Hi, we want to do a bedside clock radio with a robot head that comes alive: it looks round, nods, talks and blinks when it wakes you. It's a gift for kids and for grown-ups who hate alarms. We're a small brand and have our things made under contract, 30,000 of these a year. It will sell at about $99, so it has to leave the factory at $30 or less. We may move it to another factory, so please use nothing that only one shop can get or set up.

The head should turn 40° to each side, nod 15° up and down, lean 12° sideways, open its mouth 15° and shut its eyes fully, each movement taken on its own. Side to side should take no more than 1.5 s, and closing the eyes half a second. It should hold its pose all night without drawing motor current. It should know on which side somebody walks past. We need AM and FM that you can tune half asleep without a menu, a 3.5 mm audio input, and a clock that you can read in the dark and that survives a power cut.

People will slap it. Allow 100 N straight down on the head and 50 N on the snooze control. Kids will also grab the head and force it; nothing may break, and it must find its pose again. It runs from our 6 V, 18 W adapter with a 5.5 × 2.1 mm plug. Leads aside, keep it within 200 mm wide, 190 deep and 230 high, with the head moving, and under 1 kg without the adapter.

## Design

## What the sleeper's hand asks

There are five movements: turn, tilt, nod, jaw and lids. I estimate 0.30 kg on the tilt axis. With its centre of mass taken as 25 mm off the axis, the head needs at most 0.30 × 9.81 × 0.025 = 0.074 N m.

The slap is far larger. If the head is bowed by 20°, the crown's middle lies 73 × sin 20° = 25 mm ahead of the pivot, so 100 N gives 2.5 N m. No small drive should resist that. The drives must yield, and a solid stop must take the load.

## Where the motors live

| Choice | Alternative | Why it loses |
|---|---|---|
| A motor for each movement | One motor with cams | Cams fix the sequence; the head couldn't look left or right at will while it talks |
| Three drives in the head, one in the neck, one in the base | All in the base, with push rods | A rod 15 mm off the neck axis has its foot shifted by 2 × 15 × sin 22.5° = 11 mm when the head turns 45°, so the face would move too |
| Own worm gearbox | Five finished spur-gear servos | They need current to hold a pose, and five finished units weigh on the $30 |
| Tilt first, then nod | Nod first | The tilt drive, over 60 mm long, would ride in the head, crosswise to those of jaw and lids; tilt first puts it upright in the 50 mm neck |

The three head drives sit on two flat ABS frames, 24 mm apart inside. One-millimetre steel plates of that outline would weigh about 56 g against 15 g, and the tilt and nod drives would have to carry them.

## One gearbox, five times

A 6 V motor of the common 130 size carries a single-start worm. It drives 24 teeth, then 10 into 44: 105.6 to 1. A 13-tooth pinion outside the case drives each joint's own wheel. The motor gives 0.9 mN m running, and I count on a third getting through.

| Joint | Wheel teeth | Total ratio | Torque, N m | Speed at 9,000 rpm | Speed used |
|---|---|---|---|---|---|
| Turn | 41 | 333 | 0.10 | 162°/s | 80°/s |
| Tilt, nod | 59 | 479 | 0.14 | 113°/s | 60°/s |
| Jaw | 59 | 479 | 0.14 | 113°/s | 100°/s |
| Lids | 33 | 268 | 0.08 | 201°/s | 180°/s |

Without the 10:44 stage, the nod would have about 0.9 mN m × 109 × 0.4 = 0.04 N m, about half of what the head may need.

The worm's lead angle is 4.8°, so it holds while friction stays above about 0.08. That also means that a child can't drive it back. A pull of 20 N on the chin, 70 mm out, would put about 60 N on a tooth. So the output gear is a notched cup, and four spring arms on the shaft click out of it at about 60 mN m. The tooth load is then 60 / 5.2 = 11.5 N, or about 11.5 / (3 × 0.8 × 0.33) = 15 MPa at the root of the narrowest wheel, 3 mm wide.

A potentiometer sits on the shaft side of this clutch, so the controller still knows the pose after a slip. The turn joint uses 284° of its 333°.

## A neck that takes the slap

The crown rests by four forks on 3 mm pegs of the frames. The frames turn on a nylon cross and on the nod sector keyed to it; the cross swings on two 3 mm steel pins between two ears of the neck tube.

- Pegs: 25 N × 1.15 mm gives 11 MPa in ABS.
- Cross: the front stub takes 40 N at 13 mm, which gives 17 MPa in nylon.
- Pins: the rear one takes 60 N × 2.35 mm, which gives 53 MPa in steel.

On a bowed head the clutch slips until the skull's collar lands on the neck, 39 mm below the pivot. The pivot then takes 100 × 25 / 39 = 64 N fore and aft. Gussets lead this from the ears to the tube wall.

The neck turns in an acetal bush at the turret's roof and in a ribbed deck below. A stub meets fixed stops at 49°.

## Mouth and eyes

The jaw is a U hung on both ears, with journals caught in the seam of the head shells. Both lids and their sector are keyed to one brass shaft, 3.2 mm across with two flats, so the eyes blink together.

A child who grabs the face will press on the eyes, I estimate with 50 N on each. Their carrier rests on the frames' front edges, 12.8 mm inward of each eye's middle, and is narrowest between them. There the push gives 50 N × 12.8 mm / 30 mm³ = 21 MPa, against about 60 MPa at which PC yields. That takes a lower flange 7.5 mm deep: with 3.5 mm the section would have 13 mm³ and bear 48 MPa, more than ABS stands. The two bosses of each eyeball, 5.4 mm below its middle, get 50 × 5.4 / (2 × 5.2) = 26 MPa from bending and 3 MPa from the push itself, in ABS that yields at about 40 MPa.

## A base to use half asleep

Tuning is a thumbwheel geared to a variable capacitor and a dial pointer, so it needs no menu. A second wheel sets the volume. The ferrite aerial lies on the left, away from the turn motor on the right. Two photocells behind peepholes in the front corners tell the side on which somebody passes.

The snooze bar lies at y = −58.5 mm and the front feet at −59, so a slap on its middle doesn't tip the clock. Its two switches bottom after 0.25 mm and take 25 N each. Three feet under the bar reach the board at 0.7 mm, should it sink further. Two posts support that edge of the board.

## Pieces and processes

At 30,000 a year moulds pay almost throughout, and the gearbox tools make 150,000 sets.

| Pieces | Material | Process and what it asks |
|---|---|---|
| Housings, jaw, eyeballs, lids, frames, neck, gearbox cases, keys, thumbwheels, dial scale | ABS | Injection moulding; walls mostly 1.4 to 2.5 mm, with draft |
| Trims | ABS | Moulded, chrome plated |
| Worm, output gear and shaft, turn shaft, bush, jaw pivot, tuning spindle, pointer | Acetal | Moulded; slides on ABS and nylon with little wear; only the clutch rubs acetal on acetal, when it slips |
| Worm wheel, joint wheels, cross, tuning gear | PA6 | Moulded; its teeth run against the acetal |
| Dial lens, display window, pupils | Acrylic | Moulded in polished tools |
| Crown window, eye carrier | PC | Moulded; the window is frosted |
| Lid shaft | Brass C360 | Sawn from drawn bar |
| Speaker clamps | Galvanised steel DX51D | Stamped |
| Battery plus contacts | Phosphor bronze | Stamped, nickel plated |
| Boards | FR4 | Bought to drawing |

Motors, potentiometers, switches, plug sockets, speaker, display, tuning capacitor, ferrite rod, pins and 69 screws of three sizes are bought.

## Wires through a turning neck

Two 2.8 mm leads run up the turn shaft's 10 mm bore to a board under the crown, which serves three drives and the eyes. Forks grip them in the base and in the head, with a loop for the nod between. The tilt drive's wires go down the same bore.

## Assembly and service

1. Close five gearboxes, each with its notch at the arrow.
2. Build the neck round the tilt drive, pass it up through the base and screw the deck under it.
3. Add the turn drive, keys, wheels and key board, then close the pan.
4. Pin the cross, close the frames round it with the lid drive between them, and add the nod and jaw drives and the eyes.
5. Fit crown, face, rear shell, jaw and ears.

Dimples and 2 mm setting pins align the gears, so a new factory needs no special rig for them. The cells sit behind a door with one screw. To open the head, peel off the ear caps, which transfer tape holds, undo two screws, pull out the ear discs, take off the jaw and undo eight more.

## Check against the brief

| Target | Verdict |
|---|---|
| 200 × 190 × 230 mm | Met: 180 × 171, and under 210 high at any lean |
| Under 1 kg | 850 g estimated; to be weighed |
| Turn 40°, nod 15°, lean 12°, mouth 15°, eyes shut | Met singly: 45°, 18° up and 20° down, 15°, 20°; to be tested for the eyes, whose lids overlap by only 1° when shut; if a gap shows, the lower lid's edge must be raised |
| Side to side in 1.5 s | 80° at 80°/s is 1.0 s plus ramps; to be tested |
| Eyes shut in 0.5 s | 70° at 180°/s is 0.39 s, near the motor's limit; to be tested |
| Holds its pose without current | To be tested with grease, which can bring friction below 0.08; if the head sinks, the worm needs a smaller lead angle |
| 100 N on the head | To be tested at deck, screws and on a bowed head; the stresses above are moderate, but hold for an upright head on all four pegs; those in ears and deck are still to be worked out |
| 50 N on the snooze bar | To be tested; the switches carry it, and a slap over one stem puts all 50 N on one of them. Their maker has to vouch for that load, or the feet must land sooner |
| Forced by hand | To be tested: the eyes' carrier bears 21 MPa of about 60 under a hard push, their bosses 29 of about 40; every drive has a clutch, but its slip torque scatters, and the strength of the end stops must be calculated |
| 6 V, 18 W | To be tested: with ramped starts, 5 × 0.45 + 0.4 = 2.65 A of 3 A |
| Plug, audio input, AM and FM, readable clock | Met for plug, audio input, dial tuning and backlit display: both sockets stand at the main board's rear edge, behind holes that pass the plugs' grips; reception to be tested |
| Senses the side of a passer-by | To be tested in dim rooms; in the dark photocells see nobody, and the infrared sensors, one for each side, that this would take aren't in the model yet |
| Power cut | Met: two AAA cells feed only the clock |
| Talks when it wakes you | Not shown: speaker and jaw drive are drawn; speech and loudness have yet to be settled |
| Any contract factory | Not met yet: display module and position sensor need a second source whose parts fit the same seats, and the model has only one of each; marks and pins set the gears |
| $30 | Not costed: parts, moulding and assembly must be priced before release; the shared gearbox, common motors and three screw sizes serve it |

I accept some weak spots. Movements can't all reach their ends together: nod and tilt share a cone of 20°, and nod, jaw and 0.4 of the tilt may add up to 24°, or the chin meets the turret. About a degree of backlash is expected at tilt and nod. 
A hard push on an eye leaves the least in hand at the eyeball's bosses: before release, eyes and carrier must stand 50 N in a test, with a margin.

design.py (build123d, millimetres) builds the pieces and their assembly, and ends with product, the parts list, where each made piece names the folder of its shop programs. Its other words: bodies: what moves as one, the first standing still; joins: how the copies of a body hold; joints: a tree, each at 0 in the pose drawn; stops: copies that meet at the end of a range; couples: gears, screws, belts and cables; cables: drawn only; order: each copy with the way it comes from, and how far; show: about six seconds of the product at work; yearly: how many are made in a year; spec: the ratings, loads, sizes and flows of such a product; turn: leaves its place by turning; drives: what moves each axis. Part 1 of 4:

FILE: design.py
"""Animatronic robot head clock radio: a moulded head with five motor axes on an AM/FM alarm clock."""

from functools import cache
from math import acos, asin, atan2, cos, degrees, pi, radians, sin, sqrt, tan

from build123d import *


X, Y, Z = Vector(1, 0, 0), Vector(0, 1, 0), Vector(0, 0, 1)
SIDES = (-1, 1)

TURN, TILT, NOD, JAW, LID = -12, -5, -13, 6, 18
TURN_RANGE, TILT_RANGE, NOD_RANGE, JAW_RANGE, LID_RANGE = (-45, 45), (-15, 15), (-18, 20), (0, 20), (-28, 42)
CHIN_LIMIT, CHIN_TILT = 24, 0.4  # nod, jaw and this share of the tilt add up to no more, so that the chin clears the turret and its tubes at any turn

# Mouldings and screws
WALL, RIB, DRAFT, FINE_DRAFT = 2, 1.2, 1, 0.6
GAP, PLAY, FINE_PLAY = 0.15, 0.2, 0.12  # between covers, across a running fit, and across one inside a gearbox
GRIP, FINE_GRIP = 0.06, 0.02  # across a press fit, and one on a thin steel shaft
BOSS, PILOT, CLEAR, SINK, CUP, SEAT = 5.2, 2.05, 2.8, 5.4, 8, 2.4  # for 2.6 mm tapping screws
PILOT_DEPTH = 19  # the deepest that its core pin can be
SMALL_BOSS, SMALL_PILOT, SMALL_CLEAR = 4.2, 1.6, 2.2  # for 2 mm tapping screws
BOARD = 1.6
MARK, SETTING_D = 0.3, 2  # depth of a timing mark, and the hole for a setting pin

# Base
BOTTOM, DECK, BASE_WALL = 2, 35, 2.5
FLOOR = BOTTOM + BASE_WALL
DRUM_A, DRUM_B, DRUM_Y, DRUM_DRAFT, DRUM_EDGE = 88.5, 73.5, -5, 1.5, 3
CHEEK_X, CHEEK_PROUD, CHEEK_TOP, CHEEK_LEDGE, CHEEK_ROOM = 65.5, 2.5, 31, 28.5, 24
NICHE_X, NICHE_W, NICHE_Z, PEEP_Z, PEEP_D = 58, 8, 26, 28.5, 2.6
DIAL_Y, DIAL_R, DIAL_LEAN, DIAL_X = 12, 101.5, 14.5, 47
DIAL_BROW, DIAL_RIM, DESK_R, DESK = 34.5, 1.2, 82, 37.5
LENS_X, LENS_Z, LENS_T, REBATE, LEDGE, LENS_LUG = 43.5, (4.2, 32.2), 1.5, 1, 2, (2.4, 8, 12)
SCALE_T, SLOT_Z, SLOT_X = 1.2, 19.5, 34
AM_TICKS, FM_TICKS = (-26, -15, -2, 9, 20, 30), (-26, -15, -4, 8, 19, 30)
POD_X, POD_Y = 34, 81.5
GRILLE_Y, GRILLE_PITCH, GRILLE_SLOTS, GRILLE_W = 51, 3.5, 8, 1.6
TURRET_FOOT, TURRET_TOP, TURRET_Z = (56.5, 45.5), (47, 28), 66.5
DISPLAY_Z, DISPLAY_W, DISPLAY_H = 51, 71, 19.5
TUBE_X, TUBE_Y, TUBE_L, TUBE_D, TUBE_RISE, KEEL = 33.5, -14, 32, 7.5, 3.2, (2.4, 20)
TRIM_W, TRIM_T, TRIM_GROOVE = 5.4, 1.6, 1.6
SIDE_TRIM_Y, SIDE_TRIM_LEG, TURRET_TRIM_Y, TURRET_TRIM_LEGS = (-17, 7), 10, (-19, 22), (7, 10)
KEY_X, KEY_D, SMALL_KEY_D, KEY_RISE, KEY_DISH = 67.5, 8, 4.4, 3, (1, 0.6)
SIDE_KEYS = [(KEY_X, y) for y in (-14, 4, 22)] + [(-KEY_X, y) for y in (-3, 12)]
SMALL_KEYS = [(-KEY_X, y) for y in (-18, 27)]
FRONT_KEYS = [(s * 33.5, -57) for s in SIDES]
SNOOZE_Y, SNOOZE_A, SNOOZE_B, SNOOZE_STEM = -58.5, 24.5, 6.5, 14
WHEEL_AT, WHEEL_D, WHEEL_Z, WHEEL_T, WHEEL_FLUTES = (66.5, -38.4), 22.5, 26.3, 4, 24
SCOOP_AT, SCOOP_D = (78.7, -47.9), 26

# Inside the base
PAN_SCREWS = [(s * x, y) for s in SIDES for x, y in ((36, -67), (80, -5), (60, 38))]
TOWER_Z = 12
FEET = [(s * x, y) for s in SIDES for x, y in ((45, -59), (77, 8), (44, 44))]
KEY_BOARD_Z, KEY_TRAVEL, SWITCH_H = 22, 0.25, 5
KEY_PLAY = 0.4  # between a key's flange and the deck, so that no tolerance holds a switch down
SNOOZE_FEET, SNOOZE_STOP, KEY_POSTS = (-22, 0, 22), 0.7, [(s * 31.5, -59) for s in SIDES]  # the bar's feet land on the board, which stands on the pan
WHEEL_PIN, WHEEL_WAY = (2.4, 1.8), (-4, 3)  # a thumbwheel's pin, and the way it leaves its seat under the deck
KEY_SCREWS = [(s * x, y) for s in SIDES for x, y in ((20, -48.8), (59.5, -12), (59.5, 19))]
KEY_HALF = [(42, -41), (54, -28), (54, 33), (71, 33), (75, 22), (75.5, -34), (71.8, -42), (66, -48.5), (60, -54.3), (42, -63)]
KEY_OUTLINE = KEY_HALF + [(-x, y) for x, y in KEY_HALF[::-1]]
PHOTOCELLS, HOOD = [(s * NICHE_X, -52) for s in SIDES], (2.9, 1.4, 1)  # a hood's half width, its room behind the cell's legs, and its wall
LOW_BOARD_Z = 10.5
MAIN_OUTLINE = [(-10, -42), (35, -42), (35, 50), (30, 55), (30, 78), (-30, 78), (-30, 55), (-40, 45), (-40, 30), (-10, 30)]
MAIN_SCREWS = [(0, DIAL_Y), (30.5, -37), (-35, 37), (0, 72.5)]
RADIO_OUTLINE = [(-72, -32), (-63, -32), (-60, -35), (-48, -35), (-41, -47), (-14, -47), (-14, 27), (-72, 27)]
RADIO_SCREWS = [(-35.5, -42), (-67, -6), (-63, 22.5)]
FERRITE_AT, FERRITE_D, FERRITE_L, COIL_D, COIL_PADS = (-43, 13), 8, 50, 9.5, [(-51, 3), (-47, 3)]
SUPPLY_JACK, AUDIO_JACK = (19, 18.6, 10.5), (-19, 14.6, 9.5)  # x, z and hole for the grip of a 5.5 x 2.1 and of a 3.5 mm plug
JACK_PEGS, JACK_MOUTH = (67.6, 74.6), 78  # the audio socket's pegs, and where both sockets end, at the main board's edge
AERIAL_AT, AERIAL_PAD = (26, 6.5), (-16.5, 24)
SPEAKER_Y, SPEAKER_D, SPEAKER_RIM, CLAMP_X, CLAMP_Z = 57.5, 40, 2.5, 25.5, 26
CLAMP_T, CLAMP_W, CLAMP_REACH, CLAMP_TAIL, CLAMP_H = 0.8, 7, 6.8, 3.5, DECK - BASE_WALL - SPEAKER_RIM - CLAMP_Z
CELL_X, CELL_Y, CELL_Z, CELL_D, CELL_L = (45.5, 57.5), -2, 8.9, 10.3, 44.3  # two IEC R03 (AAA) cells
BAY_X, BAY_W, BAY_L, BAY_TOP = sum(CELL_X) / 2, 22.8, 51, 14.3
DOOR_W, DOOR_Y, DOOR_T, DOOR_SLIDE, DOOR_SCREW_Y = 26.6, (-32.5, 30), 1.5, 2.5, 26.3
DOOR_LEDGE = FLOOR + 1.3
CONTACT_T, CONTACT_W, CONTACT_Z, CONTACT_TAB = 0.3, 9, (3.6, 14.2), (2.4, 4.7)
TONGUE_W, TONGUE_ROOT, TONGUE_L, TONGUE_BEND, TONGUE_R, TONGUE_SLIT = 5, 6.3, 2.4, 35, 1, 0.6
CONTACT_GAP = 0.15  # behind a contact
FOLD_Z, FOLD_R, FOLD_ANGLE = BAY_TOP + 1.5, 0.3, 60  # a contact's tab is folded over the bay's end wall
PLUS_END = BAY_L / 2 - CONTACT_GAP - CONTACT_T - TONGUE_R * (1 - cos(radians(TONGUE_BEND))) - TONGUE_L * sin(radians(TONGUE_BEND))
TAB_Z, TAB_HOLE = CONTACT_Z[1] + CONTACT_TAB[1] - 1.3, 1.2
POINTER_SETTING, TUNER_SETTING = 60, 7.5  # pins through the pan hold pointer and tuning gear at mid-scale while they are meshed

# JST sockets: the middle of their pins on the board, the angle of their row and their ways. The harness has the small SH kind, the rest PH
SOCKETS = {
    "main": {"motors": (17, 0, 90, 6), "sensors": (6, 0, 90, 8), "turn": (31, -8, 90, 5), "tilt": (19, -30, 0, 5), "cells": (31, -22, 90, 2), "keys": (19, -38, 0, 6), "display": (-1, -37, 0, 6),
             "radio": (-25, 34.5, 0, 4), "speaker": (-14, 40, 0, 2)},
    "radio": {"main": (-25, 22.5, 0, 4)},
    "keys": {"main": (0, -47.5, 0, 6)},
    "head": {"motors": (5.8, 21.5, 180, 6), "sensors": (-5, 21.5, 180, 8), "lids": (0, 9.5, 0, 5), "nod": (-7.5, -1.5, 90, 5), "jaw": (7.5, -1.5, 90, 5), "left eye": (-7.5, -13, 90, 2), "right eye": (7.5, -13, 90, 2)},
}
SOCKET_PITCH, SOCKET_H, SMALL_SOCKET_H, SIDE_ENTRY = 2, 6, 4.3, (3, 1.6)

# Gears
FINE, COARSE = 0.5, 0.8  # modules inside and outside the gearboxes
WORM_D, WORM_L, WORM_START, WORM_LEAD, WORM_BORE = 6, 10, 2, pi * FINE, 2 - 2 * FINE_GRIP
WHEEL_TEETH, STEP_TEETH, OUTPUT_TEETH, PINION_TEETH = 24, 10, 44, 13
TURN_TEETH, SECTOR_TEETH, LID_TEETH, TUNING_TEETH, POINTER_TEETH = 41, 59, 33, 30, 140
STEP_SHIFT, PINION_SHIFT, SECTOR_T = 0.4, 0.3, 4
BOX_RATIO = WHEEL_TEETH * OUTPUT_TEETH / STEP_TEETH
TUNING_SWING = 19  # of the pointer, each way

# Gearbox about its output axis, the motor toward +x
BOX_WALL, BOX_H, CHAMBER_D, WHEEL_ROOM_D = 1.4, 9, 23.8, 14
MOTOR_X, MOTOR_Y, MOTOR_D, MOTOR_FLATS, MOTOR_L, MOTOR_TAB = 21, -3, 20.1, 15.1, 25, 7
MOTOR_NOSE, MOTOR_TAIL = (6.15, 1.7), (9.9, 2.3)  # diameter and length of the two bosses of a 130 motor
AXLE_Y = MOTOR_Y + (WORM_D + FINE * WHEEL_TEETH) / 2
STEP_CENTRES = FINE * (STEP_TEETH + OUTPUT_TEETH) / 2 - 0.1  # short by what the bearings' play opens them under load
AXLE_X = sqrt(STEP_CENTRES**2 - AXLE_Y**2)
BOX_SCREWS, BOX_LUGS, LUG_T = [(14.5, -10.8), (43, 10.8)], [(26, 11.5), (-11.7, -11.7)], 2.4
BOX_BOSS, BOX_WEB = 5, (8.6, 3.2)  # a closing boss, and the width and reach of the web that ties it to the wall
JOURNAL_D, OUTPUT_Z, PINION_Z, SENSOR = 12.6, (3.9, 6.4), (9.5, 15.5), (11, 12, 2.1)
BOX_FLOOR, AXLE_L, AXLE_BOSS = BOX_H - BOX_WALL, 16, 1
CLUTCH_R, CLUTCH_Z, NOTCHES, NOTCH_DEPTH, NOTCH_RAMP, ARM_T, SPOKE_W, STEM_D = 8.4, 4.9, 16, 0.6, 33, 1.15, 2.4, 5.4
ARM_GAP = 1.2  # between the tips of two spring arms, which draw together as they ride out of their notches

# Neck
NECK_D, NECK_Z, NECK_TOP = 50.4, 48, 116
BUSH_D, BUSH_Z, BUSH_TOP, BUSH_BARB = 52.8, 62.5, 67.6, (16, 0.5)
NECK_FLOAT = 0.5  # how far the neck lifts until it meets its bush
NECK_EAR_X, SHAFT_D, SHAFT_BORE, SHAFT_END, GEAR_SEAT_D = 28.5, 13, 10, 32.5, 17
TURN_DECK_Z, TURN_DECK_T, THRUST_Z, TURN_GEAR_T = 38.6, 2.5, 41.3, 3.8
DECK_SCREWS = [(39, -2), (-39, -16), (-39, 16)]
GEAR_KEYS, GEAR_KEY_D, GEAR_KEY_DEPTH, STOP_R, STOP_D, STOP_ANGLE = (90, 225, 315), 3, 1, 21.5, 5, 49  # uneven keys fit one way only
TURN_SETTING, DECK_RIBS = (0, -12.5), (-22, -8.4)  # a pin through deck and gear holds the neck straight while its pinion is meshed
TILT_BOX_Y, PLATE_Y, PLATE_X, PLATE_TONGUE, PLATE_TENON = -3, -12.5, 16.5, 14.75, 10
YOKE_Y, YOKE_T, YOKE_FOOT, YOKE_SHOULDER, YOKE_TOP = (-15, 12), (3.3, 4.4), 10, (8, 12), 21  # front and rear ear
GUSSET_X, GUSSET_H, GUSSET_T, GUSSET_DROP = ((3.7, 7), (7,)), (9, 12), 1.8, 22
PLATE_SCREW_Z, PLATE_SEAT = 119.5, 2.4
HARNESS_D, HARNESS_GRIP, HARNESS_Y, HARNESS_SLOT, HARNESS_Z = 2.8, 2.5, 19.4, (10.4, 4), 26.6  # two leads, the forks that grip them, and a slot that passes their plugs

# Head, about the middle of the ear line
HEAD_AT = Vector(0, 2, 131)
LIP_Z, TEMPLE_Z = -11, 56
SKULL_LIP, SKULL_TEMPLE, SKULL_FULL = (57, 65, 61), (53, 45.5, 45.5), 0.92  # half width, front, rear
DOME_Z, DOME, HORN, HORN_BLEND = 22, (68, 51), (73, 54), 4  # half length and radius of crown and horns
BROW_NOTCH = [(28.5, 43), (31, 45.5), (38, 80)]
SIDE_NOTCH, SIDE_NOTCH_Z = [(33, 24.5), (49, 11), (60, 10)], 56.5
CROWN_RIM = [(26, 41), (33, 44), (40, 47.3), (45, 50.4), (53, 55.5)]
WINDOW_Y, WINDOW_X, WINDOW_SUNK, WINDOW_FLANGE, PIP_Y, PIP_D = (-42.5, 27), (10, 12.5), 0.4, 1.4, (-30, -6), 2.6
COLLAR, COLLAR_Z, COLLAR_T = (39.2, 41.7, 37.7), -26.5, 2.5  # the collar is the stop of nod and tilt
RECESS_Z, RECESS_X, RECESS_R, RECESS_BLEND = (5.3, 35), (50.8, 48.4), 2, 0.7
PANEL_Y, PANEL_R, PANEL_T, CREASE = -38.5, 82, 1.8, (8.5, 0.5)
LIP_NOTCH_X, LIP_NOTCH = 33.3, (5.5, 4.5)
EYE_X, EYE_Y, EYE_Z = 26.8, -33, 19
EYE_R, LOWER_LID_R, LOWER_LID_EDGE, PUPIL_D = 11.8, 13.2, -27, 7
LID_R, LID_T, LID_SPAN, LID_HUB_D, LID_HUB_X = 15.3, 1.6, 132, 6, (13.4, 16)
JAW_X, JAW_T, JAW_Z, JAW_FRONT, JAW_BEND_Y = 60.7, 2.2, (-37.5, -12), (63, 69), -12
ARM_R, ARM_HEEL, ARM_STEP, ARM_PROUD, CHIN_PROUD = 16.5, 22, (-19.5, -21), 0.7, 0.8
EAR_X = JAW_X + ARM_PROUD
CHIN = [(25, JAW_Z[0] - 1), (25.5, -30), (45, -30), (45.7, JAW_Z[1])]
EAR_D, EAR_STEP_D, EAR_CAP_D, EAR_H = 28, 23.5, 20.5, (3.6, 6, 6.8)
JAW_TRIM_Z, JAW_TRIM_END, JAW_TRIM_PEGS, ROD_D = -28, -45, (-12.5, -17.5), 2.8
JAW_TRIM_RINGS = [(-8, 3), (-9, 4.8), (-10.5, 4), (-19.5, 5), (-21, 5.8), (-22.5, 4.8), (-24, 0)]  # where each diameter of its sleeve begins
TEMPLE_TRIM_Z, TEMPLE_TRIM_Y, TEMPLE_TAB = 52, 22, (8, 1.6)

# Inside the head
HUB_D, HUB_L, HEX, HEX_L, SECTOR_X, PIN_D = 9, 24.5, 5.5, 5, 33.8, 3
JAW_PAD_X, JAW_HUB_X = 53, JAW_X - JAW_T + 0.3  # where the jaw's journals bear on the shells, and where they end on its arms
STUB_D, STUB_L, STUB_BOSS, SECTOR_BORE, SECTOR_MARK = 7, 14, 11.2, 5.4, 21
FRAME_X, BEARING_X, SIDE_BOX_X = 12, 18.5, 23.5
PINION_RISE, SIDE_BOX_RISE, LID_PINION_RISE = 30, 48, 18
FRAME_POSTS, FRAME_FRONT, FRAME_REAR, SPIGOT = [(22, 7), (-6, 44.2)], (-21, 6), [(44, 31), (44, -2.5)], 1.3
HEAD_GRIP = (-5.8, 42, 22)  # the fork that holds the harness
HEAD_BOARD_Z, HEAD_BOARD_Y, HEAD_BOARD_TABS = 49.5, (-28, 26), (-17, 19)
CROWN_PEG, CROWN_PEG_D = (22.5, 46), 3
UPPER_POST, LOWER_POST, LOWER_SEAT = (46, 42), (48.5, -7.6), 7.5
PANEL_SCREW, EYE_SCREW, CARRIER_T = (10, -0.8), (4.2, -5.4), 3
CARRIER_Y = FRAME_FRONT[0] - CARRIER_T
CARRIER_X, CARRIER_Z, CARRIER_RIB = (11.7, EYE_X + 9), (1.4, 16.2), (1.8, 3.5)  # its wings, and thickness and height of its ribs
CARRIER_BEAM = (24, 7.5)  # up to this x its lower flange is higher than the ribs, and how high it gets, for a push on the eyes
BLADE_T, BLADE_SLOT, BLADE_Z = 2.1, 1.4, (-3, 1)  # two ribs of the face shell reach into the eye carrier
LAP_Z, LAP_T, LAP_L = (7, 50), 0.92, 1.5  # the rear shell's lip in the face shell's rebate
JAW_STOPS = [(47.5, -30, -3), (50.8, 14, 24)]  # inner edge and y of each pair of ribs, and the angle at which it meets the skull
LID_SHAFT_D, LID_SHAFT_FLATS, LID_BORE_END, LID_SECTOR_HUB, LID_SECTOR_SEAT = 3.2, 2, LID_HUB_X[1] - 1, 5.4, 7
LID_SHAFT_X, LID_SECTOR_X = EYE_X + LID_BORE_END - 0.1, EYE_X - LID_HUB_X[1] - 0.2  # half lengths
LAMP_Y, LAMP_BEND, LAMP_DROP = -5.3, 1.2, 3.5


# ---------------------------------------------------------------- features


def slope(angle):
    return tan(radians(angle))


def polar(r, angle):
    return Vector(r * cos(radians(angle)), r * sin(radians(angle)))


def cut(*tools):
    add(list(tools), mode=Mode.SUBTRACT)


def keep(tool):
    add(tool, mode=Mode.INTERSECT)


def post(at, d, length, way=Z, draft=0):
    """A round post or hole from `at` along `way`, narrowing by its draft."""
    plane = Plane(at, z_dir=way)
    return Solid.make_cone(d / 2, d / 2 - length * slope(draft), length, plane) if draft else Solid.make_cylinder(d / 2, length, plane)


def pilot(at, depth, way=Z, d=PILOT):
    """The cored hole for a tapping screw, d across in the middle of its thread."""
    return post(at, d + 0.08, depth, way, FINE_DRAFT)


def block(x, y, z, way=Z, draft=0):
    """A block between the limits x, y and z, narrowing toward `way` by its draft."""
    box = Solid.make_box(*(abs(b - a) for a, b in (x, y, z)), Plane((min(x), min(y), min(z))))
    if not draft:
        return box
    root = min(box.faces(), key=lambda f: f.center().dot(way))
    return Solid.extrude_taper(-root, way * abs(box.bounding_box().size.dot(way)), draft)


def prism(points, plane, start, end, draft=0):
    """A polygon on `plane`, drawn along its normal from start to end."""
    face = Face(Wire.make_polygon([plane.from_local_coords((*tuple(p)[:2], start)) for p in points]))
    way = plane.z_dir * (end - start)
    face = face if face.normal_at().dot(way) > 0 else -face
    return Solid.extrude_taper(face, way, draft) if draft else Solid.extrude(face, way)


def ball(r):
    return Solid.make_sphere(r, Plane(origin=(0, 0, 0), x_dir=Z, z_dir=Y))


def mirrored(half):
    """A whole outline from its right half."""
    return half + [(-x, y) for x, y in half[::-1]]


def hexagon(across, plane, start, end, draft=0):
    return prism([polar(across / sqrt(3), 60 * k) for k in range(6)], plane, start, end, draft)


def flatted(d, flat, z, length):
    """A D-section shaft along z, `flat` thick over its flat."""
    return post((0, 0, z), d, length) - block((flat - d / 2, d), (-d, d), (z, z + length))


def lead_in(at, d, way):
    """The chamfer at the mouth of a bore that runs along `way`."""
    return post(at, d + 0.6, 0.4, way, 45)


def grip(mouth, way):
    """The outline of a slot that squeezes both leads of the harness, from its chamfered mouth inward."""
    half, depth = HARNESS_GRIP / 2, 2 * HARNESS_D + 0.9
    return mirrored([(half + 0.6, mouth), (half + depth * slope(FINE_DRAFT), mouth + way * 0.6), (half, mouth + way * depth)])


FRONT = Plane(origin=(0, 0, 0), x_dir=X, z_dir=-Y)  # x across, y up, normal to the front
PROFILE = Plane.YZ  # x to the rear, y up, normal to the right


def gear(module, teeth, shift=0, count=None, hub=0):
    """An involute wheel with a tooth on +x, or a sector of `count` teeth that closes round a hub of that diameter."""
    pitch = module * teeth / 2
    base, root, tip = pitch * cos(radians(20)), pitch - module * (1.25 - shift), pitch + module * (1 + shift - 0.1 * (shift > 0))
    involute = lambda r: degrees(sqrt(max(r / base, 1) ** 2 - 1) - acos(min(base / r, 1)))
    thickness = module * (pi / 2 + 2 * shift * slope(20) - 0.1)
    half = lambda r: degrees(thickness / 2 / pitch) + involute(pitch) - involute(r)
    foot = base if base > root + 0.1 else root
    radii, step, edges = (foot, (2 * foot + tip) / 3, tip), 360 / teeth, []
    middles = [step * (k - ((count or 1) - 1) / 2) for k in range(count or teeth)]
    for a in middles:
        edges += [Edge.make_three_point_arc(*(polar(r, a + s * half(r)) for r in radii)) for s in SIDES]
        edges.append(Edge.make_line(*(polar(tip, a + s * half(tip)) for s in SIDES)))
        if foot > root:
            edges += [Edge.make_line(polar(root, a + s * half(foot)), polar(foot, a + s * half(foot))) for s in SIDES]
        if not count or a < middles[-1]:
            edges.append(Edge.make_line(polar(root, a + half(foot)), polar(root, a + step - half(foot))))
    if count:
        end = middles[-1] + half(foot)
        touch = end + degrees(acos(hub / 2 / root))
        edges += [Edge.make_line(polar(root, s * end), polar(hub / 2, s * touch)) for s in SIDES]
        edges.append(Edge.make_three_point_arc(polar(hub / 2, touch), polar(hub / 2, 180), polar(hub / 2, -touch)))
    face = Face(Wire.combine(edges)[0])
    return face if face.normal_at().Z > 0 else -face


def toothed(z, height, *sizes, **sector):
    return Solid.extrude(Pos(0, 0, z) * gear(*sizes, **sector), Z * height)


def pinion(z, height, end):
    """The small wheel of every drive; its teeth are chamfered at the top (1) or bottom (-1) end, to find their mesh."""
    tip = COARSE * (PINION_TEETH / 2 + 1 + PINION_SHIFT)
    cone = post((0, 0, z + height * (end < 0)), 2 * (tip - 0.7 + height * slope(55)), height, Z * end, 55)
    return toothed(z, height, COARSE, PINION_TEETH, PINION_SHIFT) & cone


def dimple(at, way):
    """The timing mark behind the middle tooth of a sector."""
    return post(at, 1.4, MARK, way, 30)


def centres(teeth, other=PINION_TEETH):
    return COARSE * (teeth + other) / 2


# ---------------------------------------------------------------- frames

NECK = Rot(0, 0, TURN)
CROSS = NECK * Pos(HEAD_AT) * Rot(0, TILT, 0)
HEAD = CROSS * Rot(NOD, 0, 0)
JAWBONE = HEAD * Rot(JAW, 0, 0)
EYE_LINE = Pos(0, EYE_Y, EYE_Z)
LIDS = HEAD * EYE_LINE * Rot(90 - LID_SPAN / 2 - LID, 0, 0)

TURRET_LEAN = degrees(atan2(TURRET_FOOT[1] - TURRET_TOP[1], TURRET_Z - DECK))
FLANK_LEAN = degrees(atan2(TURRET_FOOT[0] - TURRET_TOP[0], TURRET_Z - DECK))
DISPLAY = Location(Plane((0, -TURRET_FOOT[1] + (DISPLAY_Z - DECK) * slope(TURRET_LEAN), DISPLAY_Z), X, (0, -1, slope(TURRET_LEAN))))


def rising(r, angle):
    """A point in the head's middle plane, at an angle over the rearward horizontal."""
    return Vector(0, r * cos(radians(angle)), r * sin(radians(angle)))


# Each gearbox in the frame of what carries it
TURN_BOX = Pos(0, centres(TURN_TEETH), TURN_DECK_Z - 0.1 - BOX_H)
TILT_BOX = Location(Plane((0, TILT_BOX_Y, HEAD_AT.Z - centres(SECTOR_TEETH)), -Z, Y))
NOD_BOX, JAW_BOX = (Location(Plane(X * s * SIDE_BOX_X + rising(centres(SECTOR_TEETH), PINION_RISE), rising(1, 180 - SIDE_BOX_RISE), X * s)) for s in SIDES)
LID_BOX = Location(Plane(Vector(FRAME_X - 0.4 - BOX_H, EYE_Y, EYE_Z) + rising(centres(LID_TEETH), LID_PINION_RISE), Y, -X))


def along(at, way, across=None):
    """A place whose z axis points along `way`."""
    return Location(Plane(origin=at, x_dir=across, z_dir=way))


def spot(frame, *point):
    return (frame * Pos(*point)).position


def heading(frame, way):
    return spot(frame, way) - frame.position


def lugs(box, z):
    return [spot(box, x, y, z) for x, y in BOX_LUGS]


# The tuning gear meshes with the wheel's spindle and with the pointer's sector
DIAL_AT, SPINDLE_AT = Vector(0, DIAL_Y), Vector(-WHEEL_AT[0], WHEEL_AT[1])
SPAN, REACH = (SPINDLE_AT - DIAL_AT).length, centres(POINTER_TEETH, TUNING_TEETH)
TUNER_ANGLE = degrees(atan2(SPINDLE_AT.Y - DIAL_Y, SPINDLE_AT.X) - acos((SPAN**2 + REACH**2 - centres(TUNING_TEETH) ** 2) / (2 * SPAN * REACH)))
TUNER_AT = DIAL_AT + polar(REACH, TUNER_ANGLE)


# ---------------------------------------------------------------- base


def drum(grow, top):
    """The elliptic wall of the base, grown outward, from below the table up to `top`."""
    rings = [(z, grow - (z - BOTTOM) * slope(DRUM_DRAFT)) for z in (-2, top)]
    return Solid.make_loft([Wire([Edge.make_ellipse(DRUM_B + g, DRUM_A + g, Plane((0, DRUM_Y, z), Y, Z))]) for z, g in rings], ruled=True)


def dial_radius(z, inset=0):
    return DIAL_R - (z - BOTTOM) * slope(DIAL_LEAN) - inset / cos(radians(DIAL_LEAN))


def dial_cone(inset):
    """All that lies `inset` or more behind the dial's face."""
    return Solid.make_cone(dial_radius(-2, inset), dial_radius(DESK, inset), DESK + 2, Plane((0, DIAL_Y, -2), Y, Z))


def pod_sides(inset):
    return block((inset - DIAL_X, DIAL_X - inset), (-DIAL_R - 5, -DIAL_Y - TURRET_FOOT[1] + 6), (-2, DESK + 1), Z, DRUM_DRAFT)


def dial_pod(inset):
    with BuildPart() as pod:
        with BuildSketch(PROFILE) as section:
            brow = DIAL_BROW - inset
            Polygon((0, -2), (dial_radius(-2, inset), -2), (dial_radius(brow, inset), brow), (DESK_R, DESK - inset), (0, DESK - inset), align=None)
            fillet(section.vertices().sort_by(Axis.X)[-2], 2.5 - inset * 0.75)
        revolve(axis=Axis.Z)
        keep(pod_sides(inset))
    return Pos(DIAL_AT) * pod.part


def turret(inset):
    foot = DECK - inset - 1
    with BuildPart() as tower:
        for z in (foot, TURRET_Z - inset):
            with BuildSketch(Plane.XY.offset(z)):
                RectangleRounded(*(2 * (a - (z - DECK) * slope(lean) - inset / cos(radians(lean))) for a, lean in zip(TURRET_FOOT, (FLANK_LEAN, TURRET_LEAN))), 2.5 - inset * 0.75)
        loft(ruled=True)
        fillet(tower.edges().group_by(Axis.Z)[-1], 1.2 - inset * 0.3)
    return tower.part


@cache
def base_body(inset):
    """The base as one solid; with an inset, the room inside its walls."""
    with BuildPart() as body:
        add(drum(-inset, DECK - inset))
        fillet(body.edges().sort_by(Axis.Z)[-1], DRUM_EDGE - inset)
        cheek_top = CHEEK_ROOM + BASE_WALL - inset if inset else CHEEK_TOP
        add(drum(CHEEK_PROUD - inset, cheek_top) & block((inset - CHEEK_X, CHEEK_X - inset), (-DIAL_R, -40), (-3, DECK), Z, DRAFT))
        pod = block((inset - POD_X, POD_X - inset), (TURRET_FOOT[1] - 10, POD_Y - inset), (-2, DECK - inset), Z, DRAFT)
        add(pod.fillet(2.5 - inset * 0.75, [e for e in pod.edges() if e.center().Z > 0]))
        add([dial_pod(inset), turret(inset)])
    return body.part


def dial_opening(shrink, depth):
    """The dial's window, `shrink` inside the lens's outline and `depth` into the wall."""
    front = -DIAL_R + DIAL_Y - 1
    return block((shrink - LENS_X, LENS_X - shrink), (front, front + 28), (LENS_Z[0] + shrink, LENS_Z[1] - shrink), Y, FINE_DRAFT) - dial_cone(depth)


def display_opening(shrink, depth):
    """Square to the turret's face, but with a level sill, so that it draws to the front."""
    with BuildPart() as opening:
        for z in (-depth, 1):
            sill = (z + depth) * slope(TURRET_LEAN + DRAFT)
            with BuildSketch(Plane.XY.offset(z)):
                with Locations((0, -sill / 2)):
                    RectangleRounded(DISPLAY_W - 2 * shrink, DISPLAY_H - 2 * shrink + sill, 1)
        loft(ruled=True)
    return DISPLAY * opening.part


def scoops():
    """The bites out of the deck's edge where the thumbwheels show."""
    return [post((s * SCOOP_AT[0], SCOOP_AT[1], DECK + 1), SCOOP_D + 0.4, DECK + 1.6 - WHEEL_Z, -Z, DRUM_DRAFT) for s in SIDES]


def peepholes():
    return [post((s * NICHE_X, -54, PEEP_Z), PEEP_D, 12, -Y) for s in SIDES]


def rear_holes():
    return [post((x, POD_Y - BASE_WALL - 1.5, z), d, 5, Y) for x, z, d in (SUPPLY_JACK, AUDIO_JACK, (*AERIAL_AT, 2))]


def drum_wall(side, y):
    """A frame on the drum's top edge, x pointing straight out."""
    a, b = (size - (DECK - BOTTOM) * slope(DRUM_DRAFT) for size in (DRUM_A, DRUM_B))
    x = side * a * sqrt(1 - ((y - DRUM_Y) / b) ** 2)
    return Location(Plane((x, y, DECK), (x / a**2, (y - DRUM_Y) / b**2, 0), Z))


SIDE_TRIMS = [drum_wall(s, y) for s in SIDES for y in SIDE_TRIM_Y]
TURRET_TRIMS = [Location(Plane((s * TURRET_TOP[0], y, TURRET_Z), X * s, Z)) for s in SIDES for y in TURRET_TRIM_Y]
TRIM_LAID = Rot(0, 45, 0)  # a trim is drawn with its corner pointing up


def snooze_oval(grow, z):
    return Wire([Edge.make_ellipse(SNOOZE_A + grow, SNOOZE_B + grow, Plane.XY.offset(z))])


@cache
def make_base_shell():
    under = DECK - BASE_WALL
    with BuildPart() as shell:
        add(base_body(0))
        cut(block((-100, 100), (-100, 100), (-5, BOTTOM)))
        cut(base_body(BASE_WALL))
        # dial and display: a rebate for each pane, and the opening behind it
        cut(dial_opening(0, REBATE), display_opening(0, REBATE))
        cut(dial_opening(LEDGE, BASE_WALL + 0.5), display_opening(1.4, BASE_WALL + 0.1))
        # a raised rim on each side of the dial
        rims = (dial_cone(-DIAL_RIM) - dial_cone(0.5)) & (Pos(DIAL_AT) * pod_sides(0))
        add([rims & block((s * (LENS_X + 0.6), s * 50), (-DIAL_R, -60), (BOTTOM, LENS_Z[1] + 0.6), Z, FINE_DRAFT) for s in SIDES])
        # a curtain behind each thumbwheel's scoop
        add([post((s * SCOOP_AT[0], SCOOP_AT[1], under + 0.5), SCOOP_D + 3.2, under - WHEEL_Z - WHEEL_T, -Z, DRAFT) & drum(-1, DECK) for s in SIDES])
        # a seat, open inward, centres each wheel by its pin and backs it while its shaft is pressed in
        for s in SIDES:
            seat, drop = along((s * WHEEL_AT[0], WHEEL_AT[1], under), -Z, (s * WHEEL_WAY[0], WHEEL_WAY[1], 0)), under - WHEEL_Z - WHEEL_T - GAP
            with BuildSketch(seat):
                with Locations((1, 0)):
                    SlotCenterToCenter(2, WHEEL_PIN[0] + PLAY + 2 * RIB)
            extrude(amount=drop)
            with BuildSketch(seat):
                with Locations((3, 0)):
                    SlotCenterToCenter(6, WHEEL_PIN[0] + PLAY)
            extrude(amount=drop, mode=Mode.SUBTRACT)
        cut(*scoops())
        # each cheek steps down from a post to a niche with a peephole, and up to a lower ledge
        cut(*(block((s * NICHE_X - NICHE_W / 2, s * NICHE_X + NICHE_W / 2), (-75, -50), (NICHE_Z, CHEEK_TOP + 1), -Z, DRUM_DRAFT) - drum(0.2, DECK) for s in SIDES))
        cut(*(block((s * (DIAL_X - 3), s * NICHE_X), (-75, -50), (CHEEK_LEDGE, CHEEK_TOP + 1)) - drum(0.2, DECK) - Pos(DIAL_AT) * pod_sides(0) for s in SIDES))
        half, behind, wall = HOOD
        for x, y in PHOTOCELLS:
            hood = block((x - half - wall, x + half + wall), (-65, y + behind + wall), (PEEP_Z - 3.5, under + 0.5), -Z, FINE_DRAFT)
            add((hood & drum(-1, DECK)) - block((x - half, x + half), (-66, y + behind), (PEEP_Z - 3.5, under + 0.5), Z, FINE_DRAFT))
        cut(*peepholes())
        # bosses for pan, key board, turn deck and speaker clamps
        bosses = [(p, DECK - 0.6, TOWER_Z) for p in PAN_SCREWS] + [(p, DESK - 1 if abs(p[0]) < DIAL_X else DECK - 1, KEY_BOARD_Z + BOARD) for p in KEY_SCREWS]
        bosses += [(p, TURRET_Z - 1, TURN_DECK_Z + TURN_DECK_T) for p in DECK_SCREWS] + [((s * CLAMP_X, SPEAKER_Y), DECK - 0.5, CLAMP_Z) for s in SIDES]
        add([post((*p, z), BOSS, top - z, Z, -FINE_DRAFT) for p, top, z in bosses])
        cut(*(pilot((*p, z), min(top - z - 0.6, PILOT_DEPTH)) for p, top, z in bosses))
        # a fence that centres the speaker
        fence = post((0, SPEAKER_Y, under + 0.5), SPEAKER_D + 2.8, SPEAKER_RIM + 0.3, -Z) - post((0, SPEAKER_Y, under + 0.5), SPEAKER_D + 0.3, SPEAKER_RIM + 0.3, -Z)
        add(fence & block((-POD_X, POD_X), (TURRET_FOOT[1] + 0.5, SPEAKER_Y + 15), (0, DECK)))
        cut(*rear_holes())  # sockets and aerial wire
        with BuildSketch(Plane.XY.offset(under)):
            for k in range(GRILLE_SLOTS):
                y = GRILLE_Y + k * GRILLE_PITCH
                half = sqrt((SPEAKER_D / 2 - 1) ** 2 - (y - SPEAKER_Y) ** 2)
                with Locations(*[(s * (half + 1) / 2, y) for s in SIDES]):
                    SlotOverall(half - 1, GRILLE_W)
            for keys, d in ((SIDE_KEYS + FRONT_KEYS, KEY_D), (SMALL_KEYS, SMALL_KEY_D)):
                with Locations(*keys):
                    Circle(d / 2 + GAP)
            with Locations((0, SNOOZE_Y)):
                Ellipse(SNOOZE_A + GAP, SNOOZE_B + GAP)
        extrude(amount=DESK - under + 0.1, mode=Mode.SUBTRACT)
        # the deck is dished round the side keys and the snooze bar
        width, depth = KEY_DISH
        cut(*(post((*p, DECK), KEY_D + 2 * (GAP + width), depth + 0.2, -Z, degrees(atan2(width, depth))) for p in SIDE_KEYS))
        cut(Pos(0, SNOOZE_Y, DESK) * Solid.make_loft([snooze_oval(GAP + width * 1.2, depth * 0.2), snooze_oval(GAP - width * 0.2, -depth * 1.2)], ruled=True))
        with BuildSketch(Plane.XY.offset(TURRET_Z)):
            Circle(BUSH_D / 2)
            with Locations(*[(s * TUBE_X, TUBE_Y + TUBE_L / 2) for s in SIDES]):
                Rectangle(KEEL[0] + 0.1, KEEL[1] + 0.2)
        extrude(amount=-BASE_WALL, mode=Mode.SUBTRACT)
        # a shallow bed for each tube
        cut(*(post((s * TUBE_X, TUBE_Y - 0.1, TURRET_Z + TUBE_RISE), TUBE_D + 0.1, TUBE_L + 0.2, Y) for s in SIDES))
    return shell.part


def door_bay():
    """What the pan's underside leaves free for the cells and their door."""
    return [
        block((BAY_X - BAY_W / 2, BAY_X + BAY_W / 2), (CELL_Y - BAY_L / 2, CELL_Y + BAY_L / 2), (BOTTOM, BAY_TOP), Z, FINE_DRAFT),
        block((BAY_X - DOOR_W / 2 - GAP, BAY_X + DOOR_W / 2 + GAP), (DOOR_Y[0] - GAP, DOOR_Y[1] + DOOR_SLIDE + GAP), (BOTTOM, BOTTOM + DOOR_T)),
        *(block((x - 3.2, x + 3.2), (DOOR_Y[0] - GAP, DOOR_Y[0] + DOOR_SLIDE + 1.35), (BOTTOM, DOOR_LEDGE)) for x in CELL_X),
    ]


def door_slots():
    return [block((x - 3.2, x + 3.2), (DOOR_Y[0] - 3, DOOR_Y[0] + 1.6), (FLOOR, FLOOR + 3)) for x in CELL_X]


def door_pilot():
    return pilot((BAY_X, DOOR_SCREW_Y, BOTTOM + DOOR_T), 7, Z, SMALL_PILOT)


def tower_wells():
    return [post((*p, BOTTOM), SINK + 0.2, TOWER_Z - SEAT - BOTTOM, Z, FINE_DRAFT) for p in PAN_SCREWS]


def pointer_stops():
    """Where two pegs meet the pointer's arm at the ends of the scale."""
    return [DIAL_AT + polar(70, -90 + s * (TUNING_SWING + degrees(asin(4 / 70)))) for s in SIDES]


@cache
def make_pan():
    with BuildPart() as pan:
        add(base_body(BASE_WALL + GAP) & block((-100, 100), (-100, 100), (BOTTOM, FLOOR)))
        # battery bay, the ledge for its door and the boss for the door's screw
        add(block((BAY_X - DOOR_W / 2 - 1.5, BAY_X + DOOR_W / 2 + 1.5), (DOOR_Y[0] - 1.6, DOOR_Y[1] + DOOR_SLIDE + 1), (FLOOR, DOOR_LEDGE)))
        add(block((BAY_X - BAY_W / 2 - 1.6, BAY_X + BAY_W / 2 + 1.6), (CELL_Y - BAY_L / 2 - 1.6, CELL_Y + BAY_L / 2 + 1.6), (FLOOR, BAY_TOP + 1.6), Z, FINE_DRAFT))
        add(post((BAY_X, DOOR_SCREW_Y, FLOOR), SMALL_BOSS, 7.5, Z, FINE_DRAFT))
        add([post((*p, FLOOR), CUP + 0.4, TOWER_Z - FLOOR, Z, DRAFT) for p in PAN_SCREWS])
        add([post((*p, FLOOR), BOSS + 0.1, LOW_BOARD_Z - FLOOR, Z, FINE_DRAFT) for p in MAIN_SCREWS + RADIO_SCREWS])
        add([post(p + Z * FLOOR, 3, 3) for p in pointer_stops()])
        add([post((*p, FLOOR), BOSS, KEY_BOARD_Z - FLOOR - 0.05, Z, FINE_DRAFT) - post((*p, KEY_BOARD_Z), 2.4, KEY_BOARD_Z - FLOOR, -Z, FINE_DRAFT) for p in KEY_POSTS])
        # a fork that grips the aerial wire where it leaves
        add([block((AERIAL_AT[0] + s * 0.48, AERIAL_AT[0] + s * 2.1), (POD_Y - 9, POD_Y - 5), (FLOOR, AERIAL_AT[1] + 1.5), Z, FINE_DRAFT) for s in SIDES])
        cut(*door_bay())
        cut(*door_slots())
        # a rib between the cells, rails that keep the contacts on the end walls, and slots for their tabs
        add(block((BAY_X - 0.75, BAY_X + 0.75), (CELL_Y - BAY_L / 2 - 0.5, CELL_Y + BAY_L / 2 + 0.5), (CELL_Z, BAY_TOP + 0.5), -Z, FINE_DRAFT))
        for s in SIDES:
            end = CELL_Y + s * BAY_L / 2
            rails = [(BAY_X, 2.6), *((BAY_X + t * (BAY_W / 2 - 0.8), 1.8) for t in SIDES)]
            add([block((x - half, x + half), (end - s * 1.2, end - s * 2.5), (BAY_TOP - 3, BAY_TOP + 0.5)) for x, half in rails])
            cut(*(block((x - 1.4, x + 1.4), (end - s * 0.1, end - s * 1.1), (BAY_TOP - 0.5, BAY_TOP + 2)) for x in CELL_X))
        cut(*tower_wells(), *(post((*p, FLOOR), CLEAR, TOWER_Z) for p in PAN_SCREWS))
        cut(*(pilot((*p, LOW_BOARD_Z), 7.3, -Z) for p in MAIN_SCREWS + RADIO_SCREWS), door_pilot())
        cut(post(SPINDLE_AT, 3 + PLAY, FLOOR), post(SPINDLE_AT + Z * FLOOR, 4.6, 0.8, -Z, 45), *(post((*p, BOTTOM), 10.4, 1) for p in FEET))
        cut(*(post(p, SETTING_D, FLOOR) for p in (DIAL_AT - Y * POINTER_SETTING, spot(TUNING_GEAR, TUNER_SETTING, 0, 0))))
    return pan.part


def make_battery_door():
    with BuildPart() as door:
        with BuildSketch(Plane.XY.offset(BOTTOM)):
            with Locations((BAY_X, sum(DOOR_Y) / 2)):
                RectangleRounded(DOOR_W, DOOR_Y[1] - DOOR_Y[0], 1)
            with Locations((BAY_X, DOOR_SCREW_Y)):
                Circle(SMALL_CLEAR / 2, mode=Mode.SUBTRACT)
        extrude(amount=DOOR_T)
        # two tongues hook over the pan's floor
        y = DOOR_Y[0]
        hook = [(y, BOTTOM + 1), (y + 1.2, BOTTOM + 1), (y + 1.2, FLOOR + 1.2), (y - 2.2, FLOOR + 1.2), (y - 2.2, FLOOR + 0.3), (y - 1.5, FLOOR + 0.05), (y, FLOOR + 0.05)]
        add([prism(hook, PROFILE, x - 3, x + 3) for x in CELL_X])
    return door.part


def make_dial_lens():
    with BuildPart() as lens:
        add(dial_opening(0.1, REBATE))
        keep(dial_cone(REBATE - LENS_T))
        # two lugs on its back centre it in the opening
        width, low, high = LENS_LUG
        behind = dial_cone(REBATE - 0.2) - dial_cone(BASE_WALL - 0.3)
        add([behind & block((s * (LENS_X - LEDGE - 0.3), s * (LENS_X - LEDGE - 0.3 - width)), (-82, -70), (low, high), Y, FINE_DRAFT) for s in SIDES])
    return lens.part


def make_dial_scale():
    with BuildPart() as plate:
        add(dial_opening(0.6, BASE_WALL + SCALE_T))
        keep(dial_cone(BASE_WALL))
        cut(block((-SLOT_X, SLOT_X), (-DIAL_R, 0), (SLOT_Z - 1.2, SLOT_Z + 1.2)))
        # AM ticks over the pointer's slot, FM ticks under it
        rows = ((AM_TICKS, 1), (FM_TICKS, -1))
        cut(*(block((x - 0.5, x + 0.5), (-DIAL_R, 0), (SLOT_Z + s * 2.4, SLOT_Z + s * 6)) - dial_cone(BASE_WALL + 0.25) for ticks, s in rows for x in ticks))
    return plate.part


def make_display_window():
    with BuildPart() as pane:
        with BuildSketch(Plane.XY.offset(-REBATE)):
            RectangleRounded(DISPLAY_W - 0.2, DISPLAY_H - 0.2, 0.9)
        extrude(amount=REBATE + 0.1)
    return pane.part


def make_turret_tube():
    with BuildPart() as tube:
        with BuildSketch(FRONT):
            Circle(TUBE_D / 2)
        extrude(amount=-TUBE_L)
        add(block((-KEEL[0] / 2, KEEL[0] / 2), (TUBE_L / 2 - KEEL[1] / 2, TUBE_L / 2 + KEEL[1] / 2), (-TUBE_RISE - BASE_WALL, -TUBE_D / 2 + 0.5)))
        cut(*tube_bores())
    return tube.part


def tube_bores():
    return [post((0, y, 0), TUBE_D - 2.2, TUBE_L / 2 - 0.7, way, FINE_DRAFT) for y, way in ((0, Y), (TUBE_L, -Y))]


def corner(top, down, lean, radius, proud):
    """The section of a housing's top edge, grown by `proud`, as far as a trim covers it."""
    out = polar(1, lean)
    foot = polar(down, lean - 90) + out * proud
    knee = Vector(proud * slope(45 - lean / 2), proud)
    with BuildSketch() as section:
        Polygon(*(tuple(p)[:2] for p in (Vector(-top, proud), Vector(-top, foot.Y - out.Y * top), foot - out * top, foot, knee)), align=None)
        fillet(section.vertices().sort_by_distance(knee)[0], radius + proud)
    return TRIM_LAID.inverse() * (FRONT * section.sketch).faces()[0]


def make_trim(top, down, lean, radius):
    """Two ribs on a thin back, laid over a housing's edge; both ends run out in a ramp."""
    band = lambda proud, width, more: Solid.extrude(Pos(0, -width / 2, 0) * corner(top + more, down + more, lean, radius, proud), Y * width)
    ends = [spot(TRIM_LAID.inverse(), p.X, 0, p.Y).X for p in (Vector(-top, 0), polar(down, lean - 90))]
    with BuildPart() as trim:
        add(band(TRIM_T, TRIM_W, 1))
        cut(band(TRIM_T + 1, TRIM_GROOVE, 2) - band(0.95, TRIM_GROOVE, 2))
        cut(band(0.03, TRIM_W, 2))
        keep(block(ends, (-TRIM_W, TRIM_W), (-40, 5)))
    return trim.part


SIDE_TRIM = (SIDE_TRIM_LEG, DECK - BOTTOM - 0.2, DRUM_DRAFT, DRUM_EDGE)
TURRET_TRIM = (*TURRET_TRIM_LEGS, FLANK_LEAN, 1.2)


def make_side_trim():
    return make_trim(*SIDE_TRIM)


def make_turret_trim():
    return make_trim(*TURRET_TRIM)


KEY_SUNK = BASE_WALL + KEY_PLAY  # from the deck down to a key's flange
KEY_STEM = DECK - KEY_SUNK - (KEY_BOARD_Z + BOARD + SWITCH_H)  # and from there down to its switch


def make_button(d=KEY_D):
    """A key cap; z = 0 is the face of its flange, under the deck."""
    top = KEY_SUNK + KEY_RISE
    with BuildPart() as key:
        with BuildSketch():
            Circle(d / 2)
        extrude(amount=top, taper=DRAFT)
        fillet(key.edges().sort_by(Axis.Z)[-1], 0.8)
        add(post((0, 0, 0), d + 2, 1, -Z))
        if d == KEY_D:
            cut(post((0, 0, -1), d - 2.4, top - 0.3, Z, DRAFT))
        add(post((0, 0, top - 1), 2.8 if d == KEY_D else 3.4, top - 1 + KEY_STEM, -Z, FINE_DRAFT))
        if d < KEY_D:
            cut(post((0, 0, -KEY_STEM), 1.3, KEY_STEM + top - 2.5, Z, FINE_DRAFT))
    return key.part


def make_small_button():
    return make_button(SMALL_KEY_D)


def make_snooze_bar():
    top = KEY_SUNK + KEY_RISE
    with BuildPart() as bar:
        add(Solid.make_loft([snooze_oval(0, 0), snooze_oval(-0.1, top)], ruled=True))
        fillet(bar.edges().sort_by(Axis.Z)[-1], 1.2)
        with BuildSketch():
            Ellipse(SNOOZE_A + 1, SNOOZE_B + 1)
        extrude(amount=-1)
        cut(Solid.make_loft([snooze_oval(-1.4, -1), snooze_oval(-1.5, top - 1.6)], ruled=True))
        add([post((s * SNOOZE_STEM, 0, top - 1), 2.8, top - 1 + KEY_STEM, -Z, FINE_DRAFT) for s in SIDES])
        # three feet keep the bar from rocking or sinking further once its switches have closed
        sole = KEY_BOARD_Z + BOARD + SNOOZE_STOP - DESK + KEY_SUNK
        add([block((x - 1, x + 1), (-2.2, 2.2), (sole, top - 1), -Z, FINE_DRAFT) for x in SNOOZE_FEET])
    return bar.part


WHEEL_SHAFT = (3.6, 3, 2.8)  # diameter, thickness over the flat and length


def make_thumbwheel():
    with BuildPart() as wheel:
        with BuildSketch():
            Circle(WHEEL_D / 2)
        extrude(amount=WHEEL_T, taper=DRAFT)
        fillet(wheel.edges().sort_by(Axis.Z)[-1], 0.9)
        cut(*(post(polar(WHEEL_D / 2 + 0.5, 360 * k / WHEEL_FLUTES), 2.2, WHEEL_T, Z, -DRAFT) for k in range(WHEEL_FLUTES)))
        with BuildSketch():
            Circle(WHEEL_D / 2 - 2.2)
            Circle(3.3, mode=Mode.SUBTRACT)
        extrude(amount=WHEEL_T - 1.5, mode=Mode.SUBTRACT)
        cut(flatted(WHEEL_SHAFT[0] - GRIP / 2, WHEEL_SHAFT[1] - GRIP / 2, 0, WHEEL_SHAFT[2] + 0.1))
        # a lead-in for the shaft, and the pin for the seat under the deck
        chamfer([e for e in wheel.edges().group_by(Axis.Z)[0] if (e @ 0.5).length < WHEEL_SHAFT[0] / 2], 0.5)
        add(post((0, 0, WHEEL_T), *WHEEL_PIN))
        chamfer(wheel.edges().sort_by(Axis.Z)[-1], 0.3)
    return wheel.part

def make_tuning_spindle():
    with BuildPart() as spindle:
        add(pinion(FLOOR + 0.1, 3.8, -1))
        add(post((0, 0, BOTTOM + 0.1), 3, BASE_WALL + 0.2))
        add(post((0, 0, FLOOR + 3), 4.3, WHEEL_Z - FLOOR - 3, Z, 0.55))
        add(flatted(*WHEEL_SHAFT[:2], WHEEL_Z, WHEEL_SHAFT[2]))
        chamfer(spindle.edges().group_by(Axis.Z)[0] + spindle.edges().group_by(Axis.Z)[-1], 0.4)
        cut(post((0, 0, BOTTOM), 1.3, 8, Z, FINE_DRAFT))
    return spindle.part


TUNER_SHAFT = (4, 3.2)


def make_tuning_gear():
    with BuildPart() as wheel:
        add(toothed(FLOOR + 0.4, 3, COARSE, TUNING_TEETH, -PINION_SHIFT))
        add(post((0, 0, FLOOR + 3), 7.5, 2))
        cut(flatted(TUNER_SHAFT[0] - GRIP, TUNER_SHAFT[1] - GRIP, FLOOR, 6), post((TUNER_SETTING, 0, FLOOR), SETTING_D, 6))
    return wheel.part


def make_pointer():
    """The red pointer on its arm, with the sector that the tuning gear drives; only its tip shows."""
    z, t, rim = FLOOR + 0.3, 2.7, COARSE * POINTER_TEETH / 2 - 5
    tip = lambda height: -dial_radius(height, BASE_WALL + SCALE_T + 0.6)
    with BuildPart() as arm:
        add(Rot(0, 0, TUNER_ANGLE) * toothed(z, t, COARSE, POINTER_TEETH, PINION_SHIFT, count=19, hub=9))
        cut(Rot(0, 0, TUNER_ANGLE) * prism([(14, -3), (rim * 0.94, -rim * 0.33), (rim, 0), (rim * 0.94, rim * 0.33), (14, 3)], Plane.XY, z, z + t))
        add(block((-2.5, 2.5), (tip(z + t), 0), (z, z + t)))
        add(post((0, 0, FLOOR), 8.6, LOW_BOARD_Z - FLOOR - 0.2, Z, FINE_DRAFT))
        top = SLOT_Z + 2
        blade = [Wire.make_rect(w, front - back, Plane((0, (front + back) / 2, h))) for w, back, front, h in ((1.8, tip(z + t), tip(top) + 2, z + t), (1.4, tip(top), tip(top) + 1.6, top))]
        add(Solid.make_loft(blade, ruled=True))
        cut(post((0, 0, FLOOR), BOSS + 0.1 + PLAY, LOW_BOARD_Z - FLOOR, Z, FINE_DRAFT), post((0, -POINTER_SETTING, z), SETTING_D, t))
    return arm.part


def make_speaker_clamp():
    """A tab on its screw at the origin, its lip turned up against the speaker's rim."""
    height, t = CLAMP_H, CLAMP_T
    with BuildPart() as clamp:
        with BuildSketch(FRONT) as section:
            Polygon((-CLAMP_TAIL, -t), (CLAMP_REACH, -t), (CLAMP_REACH, height), (CLAMP_REACH - t, height), (CLAMP_REACH - t, 0), (-CLAMP_TAIL, 0), align=None)
            fillet(section.vertices().sort_by_distance((CLAMP_REACH, -t))[0], 2 * t)
            fillet(section.vertices().sort_by_distance((CLAMP_REACH - t, 0))[0], t)
        extrude(amount=CLAMP_W / 2, both=True)
        cut(post((0, 0, 0), CLEAR, t, -Z))
    return clamp.part


def contact_plate():
    """A plate with its solder tab, y along the bay's height."""
    low, high = CONTACT_Z
    with BuildSketch() as flat:
        with Locations((0, (low + high) / 2)):
            Rectangle(CONTACT_W, high - low)
        fillet(flat.vertices().group_by(Axis.Y)[-1], 0.5)
        with Locations((0, high + CONTACT_TAB[1] / 2)):
            Rectangle(*CONTACT_TAB)
        with Locations((0, TAB_Z)):
            Circle(TAB_HOLE / 2, mode=Mode.SUBTRACT)
    return flat.sketch


def fold_tab():
    """The tab's end, once it is folded over the wall: its frame from that of the flat tab."""
    return Pos(0, FOLD_Z, -FOLD_R) * Rot(-FOLD_ANGLE, 0, 0) * Pos(0, -FOLD_Z - radians(FOLD_ANGLE) * (FOLD_R + CONTACT_T / 2), FOLD_R)


def folded(blank):
    """A contact as it is set, so that it can't slide out of its slot."""
    section = Face(Wire.make_rect(CONTACT_TAB[0], CONTACT_T, Plane((0, FOLD_Z, CONTACT_T / 2), X, Y)))
    with BuildPart() as contact:
        add(blank - block((-5, 5), (FOLD_Z, 30), (-1, 1)))
        add(Solid.revolve(section, FOLD_ANGLE, Axis((0, FOLD_Z, -FOLD_R), -X)))
        add((fold_tab() * blank) & (fold_tab() * block((-5, 5), (FOLD_Z + radians(FOLD_ANGLE) * (FOLD_R + CONTACT_T / 2), 30), (-1, 1))))
    return contact.part


def contact_blank():
    """A short, stiff tongue rises to the cell's plus pole; the spring at the other end takes up the cell's tolerance."""
    t, bend = CONTACT_T, radians(TONGUE_BEND)
    with BuildPart() as contact:
        with BuildSketch():
            add(contact_plate())
            with Locations((0, TONGUE_ROOT)):
                Rectangle(TONGUE_W + 2 * TONGUE_SLIT, bend * (TONGUE_R + t / 2) + TONGUE_L + TONGUE_SLIT, align=(Align.CENTER, Align.MIN), mode=Mode.SUBTRACT)
        extrude(amount=t)
        root = Face(Wire.make_rect(TONGUE_W, t, Plane((0, TONGUE_ROOT, t / 2), X, Y)))
        hinge = Axis((0, TONGUE_ROOT, t + TONGUE_R), X)
        add([Solid.revolve(root, TONGUE_BEND, hinge), Solid.extrude(root.rotate(hinge, TONGUE_BEND), Vector(0, cos(bend), sin(bend)) * TONGUE_L)])
    return contact.part


def make_battery_contact():
    return folded(contact_blank())


def make_board(outline, screws, holes=()):
    with BuildPart() as board:
        with BuildSketch() as plan:
            make_face(Wire.make_polygon(outline).edges())
            fillet(plan.vertices(), 0.8)
            for at, d in [(p, CLEAR) for p in screws] + list(holes):
                with Locations(at):
                    Circle(d / 2, mode=Mode.SUBTRACT)
        extrude(amount=BOARD, dir=Z)
    return board.part


KEY_HOLES, RADIO_HOLES = [(tuple(SPINDLE_AT)[:2], 4.2)], [(tuple(TUNER_AT)[:2], 6)]
TAB_EDGE = [(FRAME_X + reach, y + dy) for y in HEAD_BOARD_TABS for reach, dy in ((-0.1, -3), (WALL, -3), (WALL, 3), (-0.1, 3))]
HEAD_OUTLINE = mirrored([(FRAME_X - 0.1, HEAD_BOARD_Y[0]), *TAB_EDGE, (FRAME_X - 0.1, HEAD_BOARD_Y[1])])


def make_main_board():
    return make_board(MAIN_OUTLINE, MAIN_SCREWS, [((AUDIO_JACK[0], y), 1.5) for y in JACK_PEGS])


def make_radio_board():
    return make_board(RADIO_OUTLINE, RADIO_SCREWS, RADIO_HOLES)


def make_key_board():
    return make_board(KEY_OUTLINE, KEY_SCREWS, KEY_HOLES)


def make_head_board():
    return make_board(HEAD_OUTLINE, [])


# ---------------------------------------------------------------- gearbox


def gearbox_rooms(side, grow):
    """Output chamber, wheel room, worm room and motor room of one half, each grown by a wall."""
    way, depth = Z * side, BOX_FLOOR + grow
    span = (0, side * depth)
    return [
        post((0, 0, 0), CHAMBER_D + 2 * grow, depth, way, DRAFT),
        post((AXLE_X, AXLE_Y, 0), WHEEL_ROOM_D + 2 * grow, depth, way, DRAFT),
        block((5, MOTOR_X - 1.5 + grow), (MOTOR_Y - 4.2 - grow, AXLE_Y + grow), span, way, DRAFT),
        block((MOTOR_X - GAP - grow, MOTOR_X + MOTOR_L + GAP + grow), (MOTOR_Y - MOTOR_D / 2 - 0.05 - grow, MOTOR_Y + MOTOR_D / 2 + 0.05 + grow), span, way, DRAFT),
    ]


def motor_seats():
    """Half-round seats for the motor's two bosses, and a notch for each of its tags."""
    rear = MOTOR_X + MOTOR_L
    tags = [block((rear - 1, rear + 3), (MOTOR_Y + s * MOTOR_TAB - 1.2, MOTOR_Y + s * MOTOR_TAB + 1.2), (-1, 1)) for s in SIDES]
    return [post((MOTOR_X, MOTOR_Y, 0), MOTOR_NOSE[0] + 0.1, 2.5, -X), post((rear, MOTOR_Y, 0), MOTOR_TAIL[0] + 0.1, 3, X), *tags]
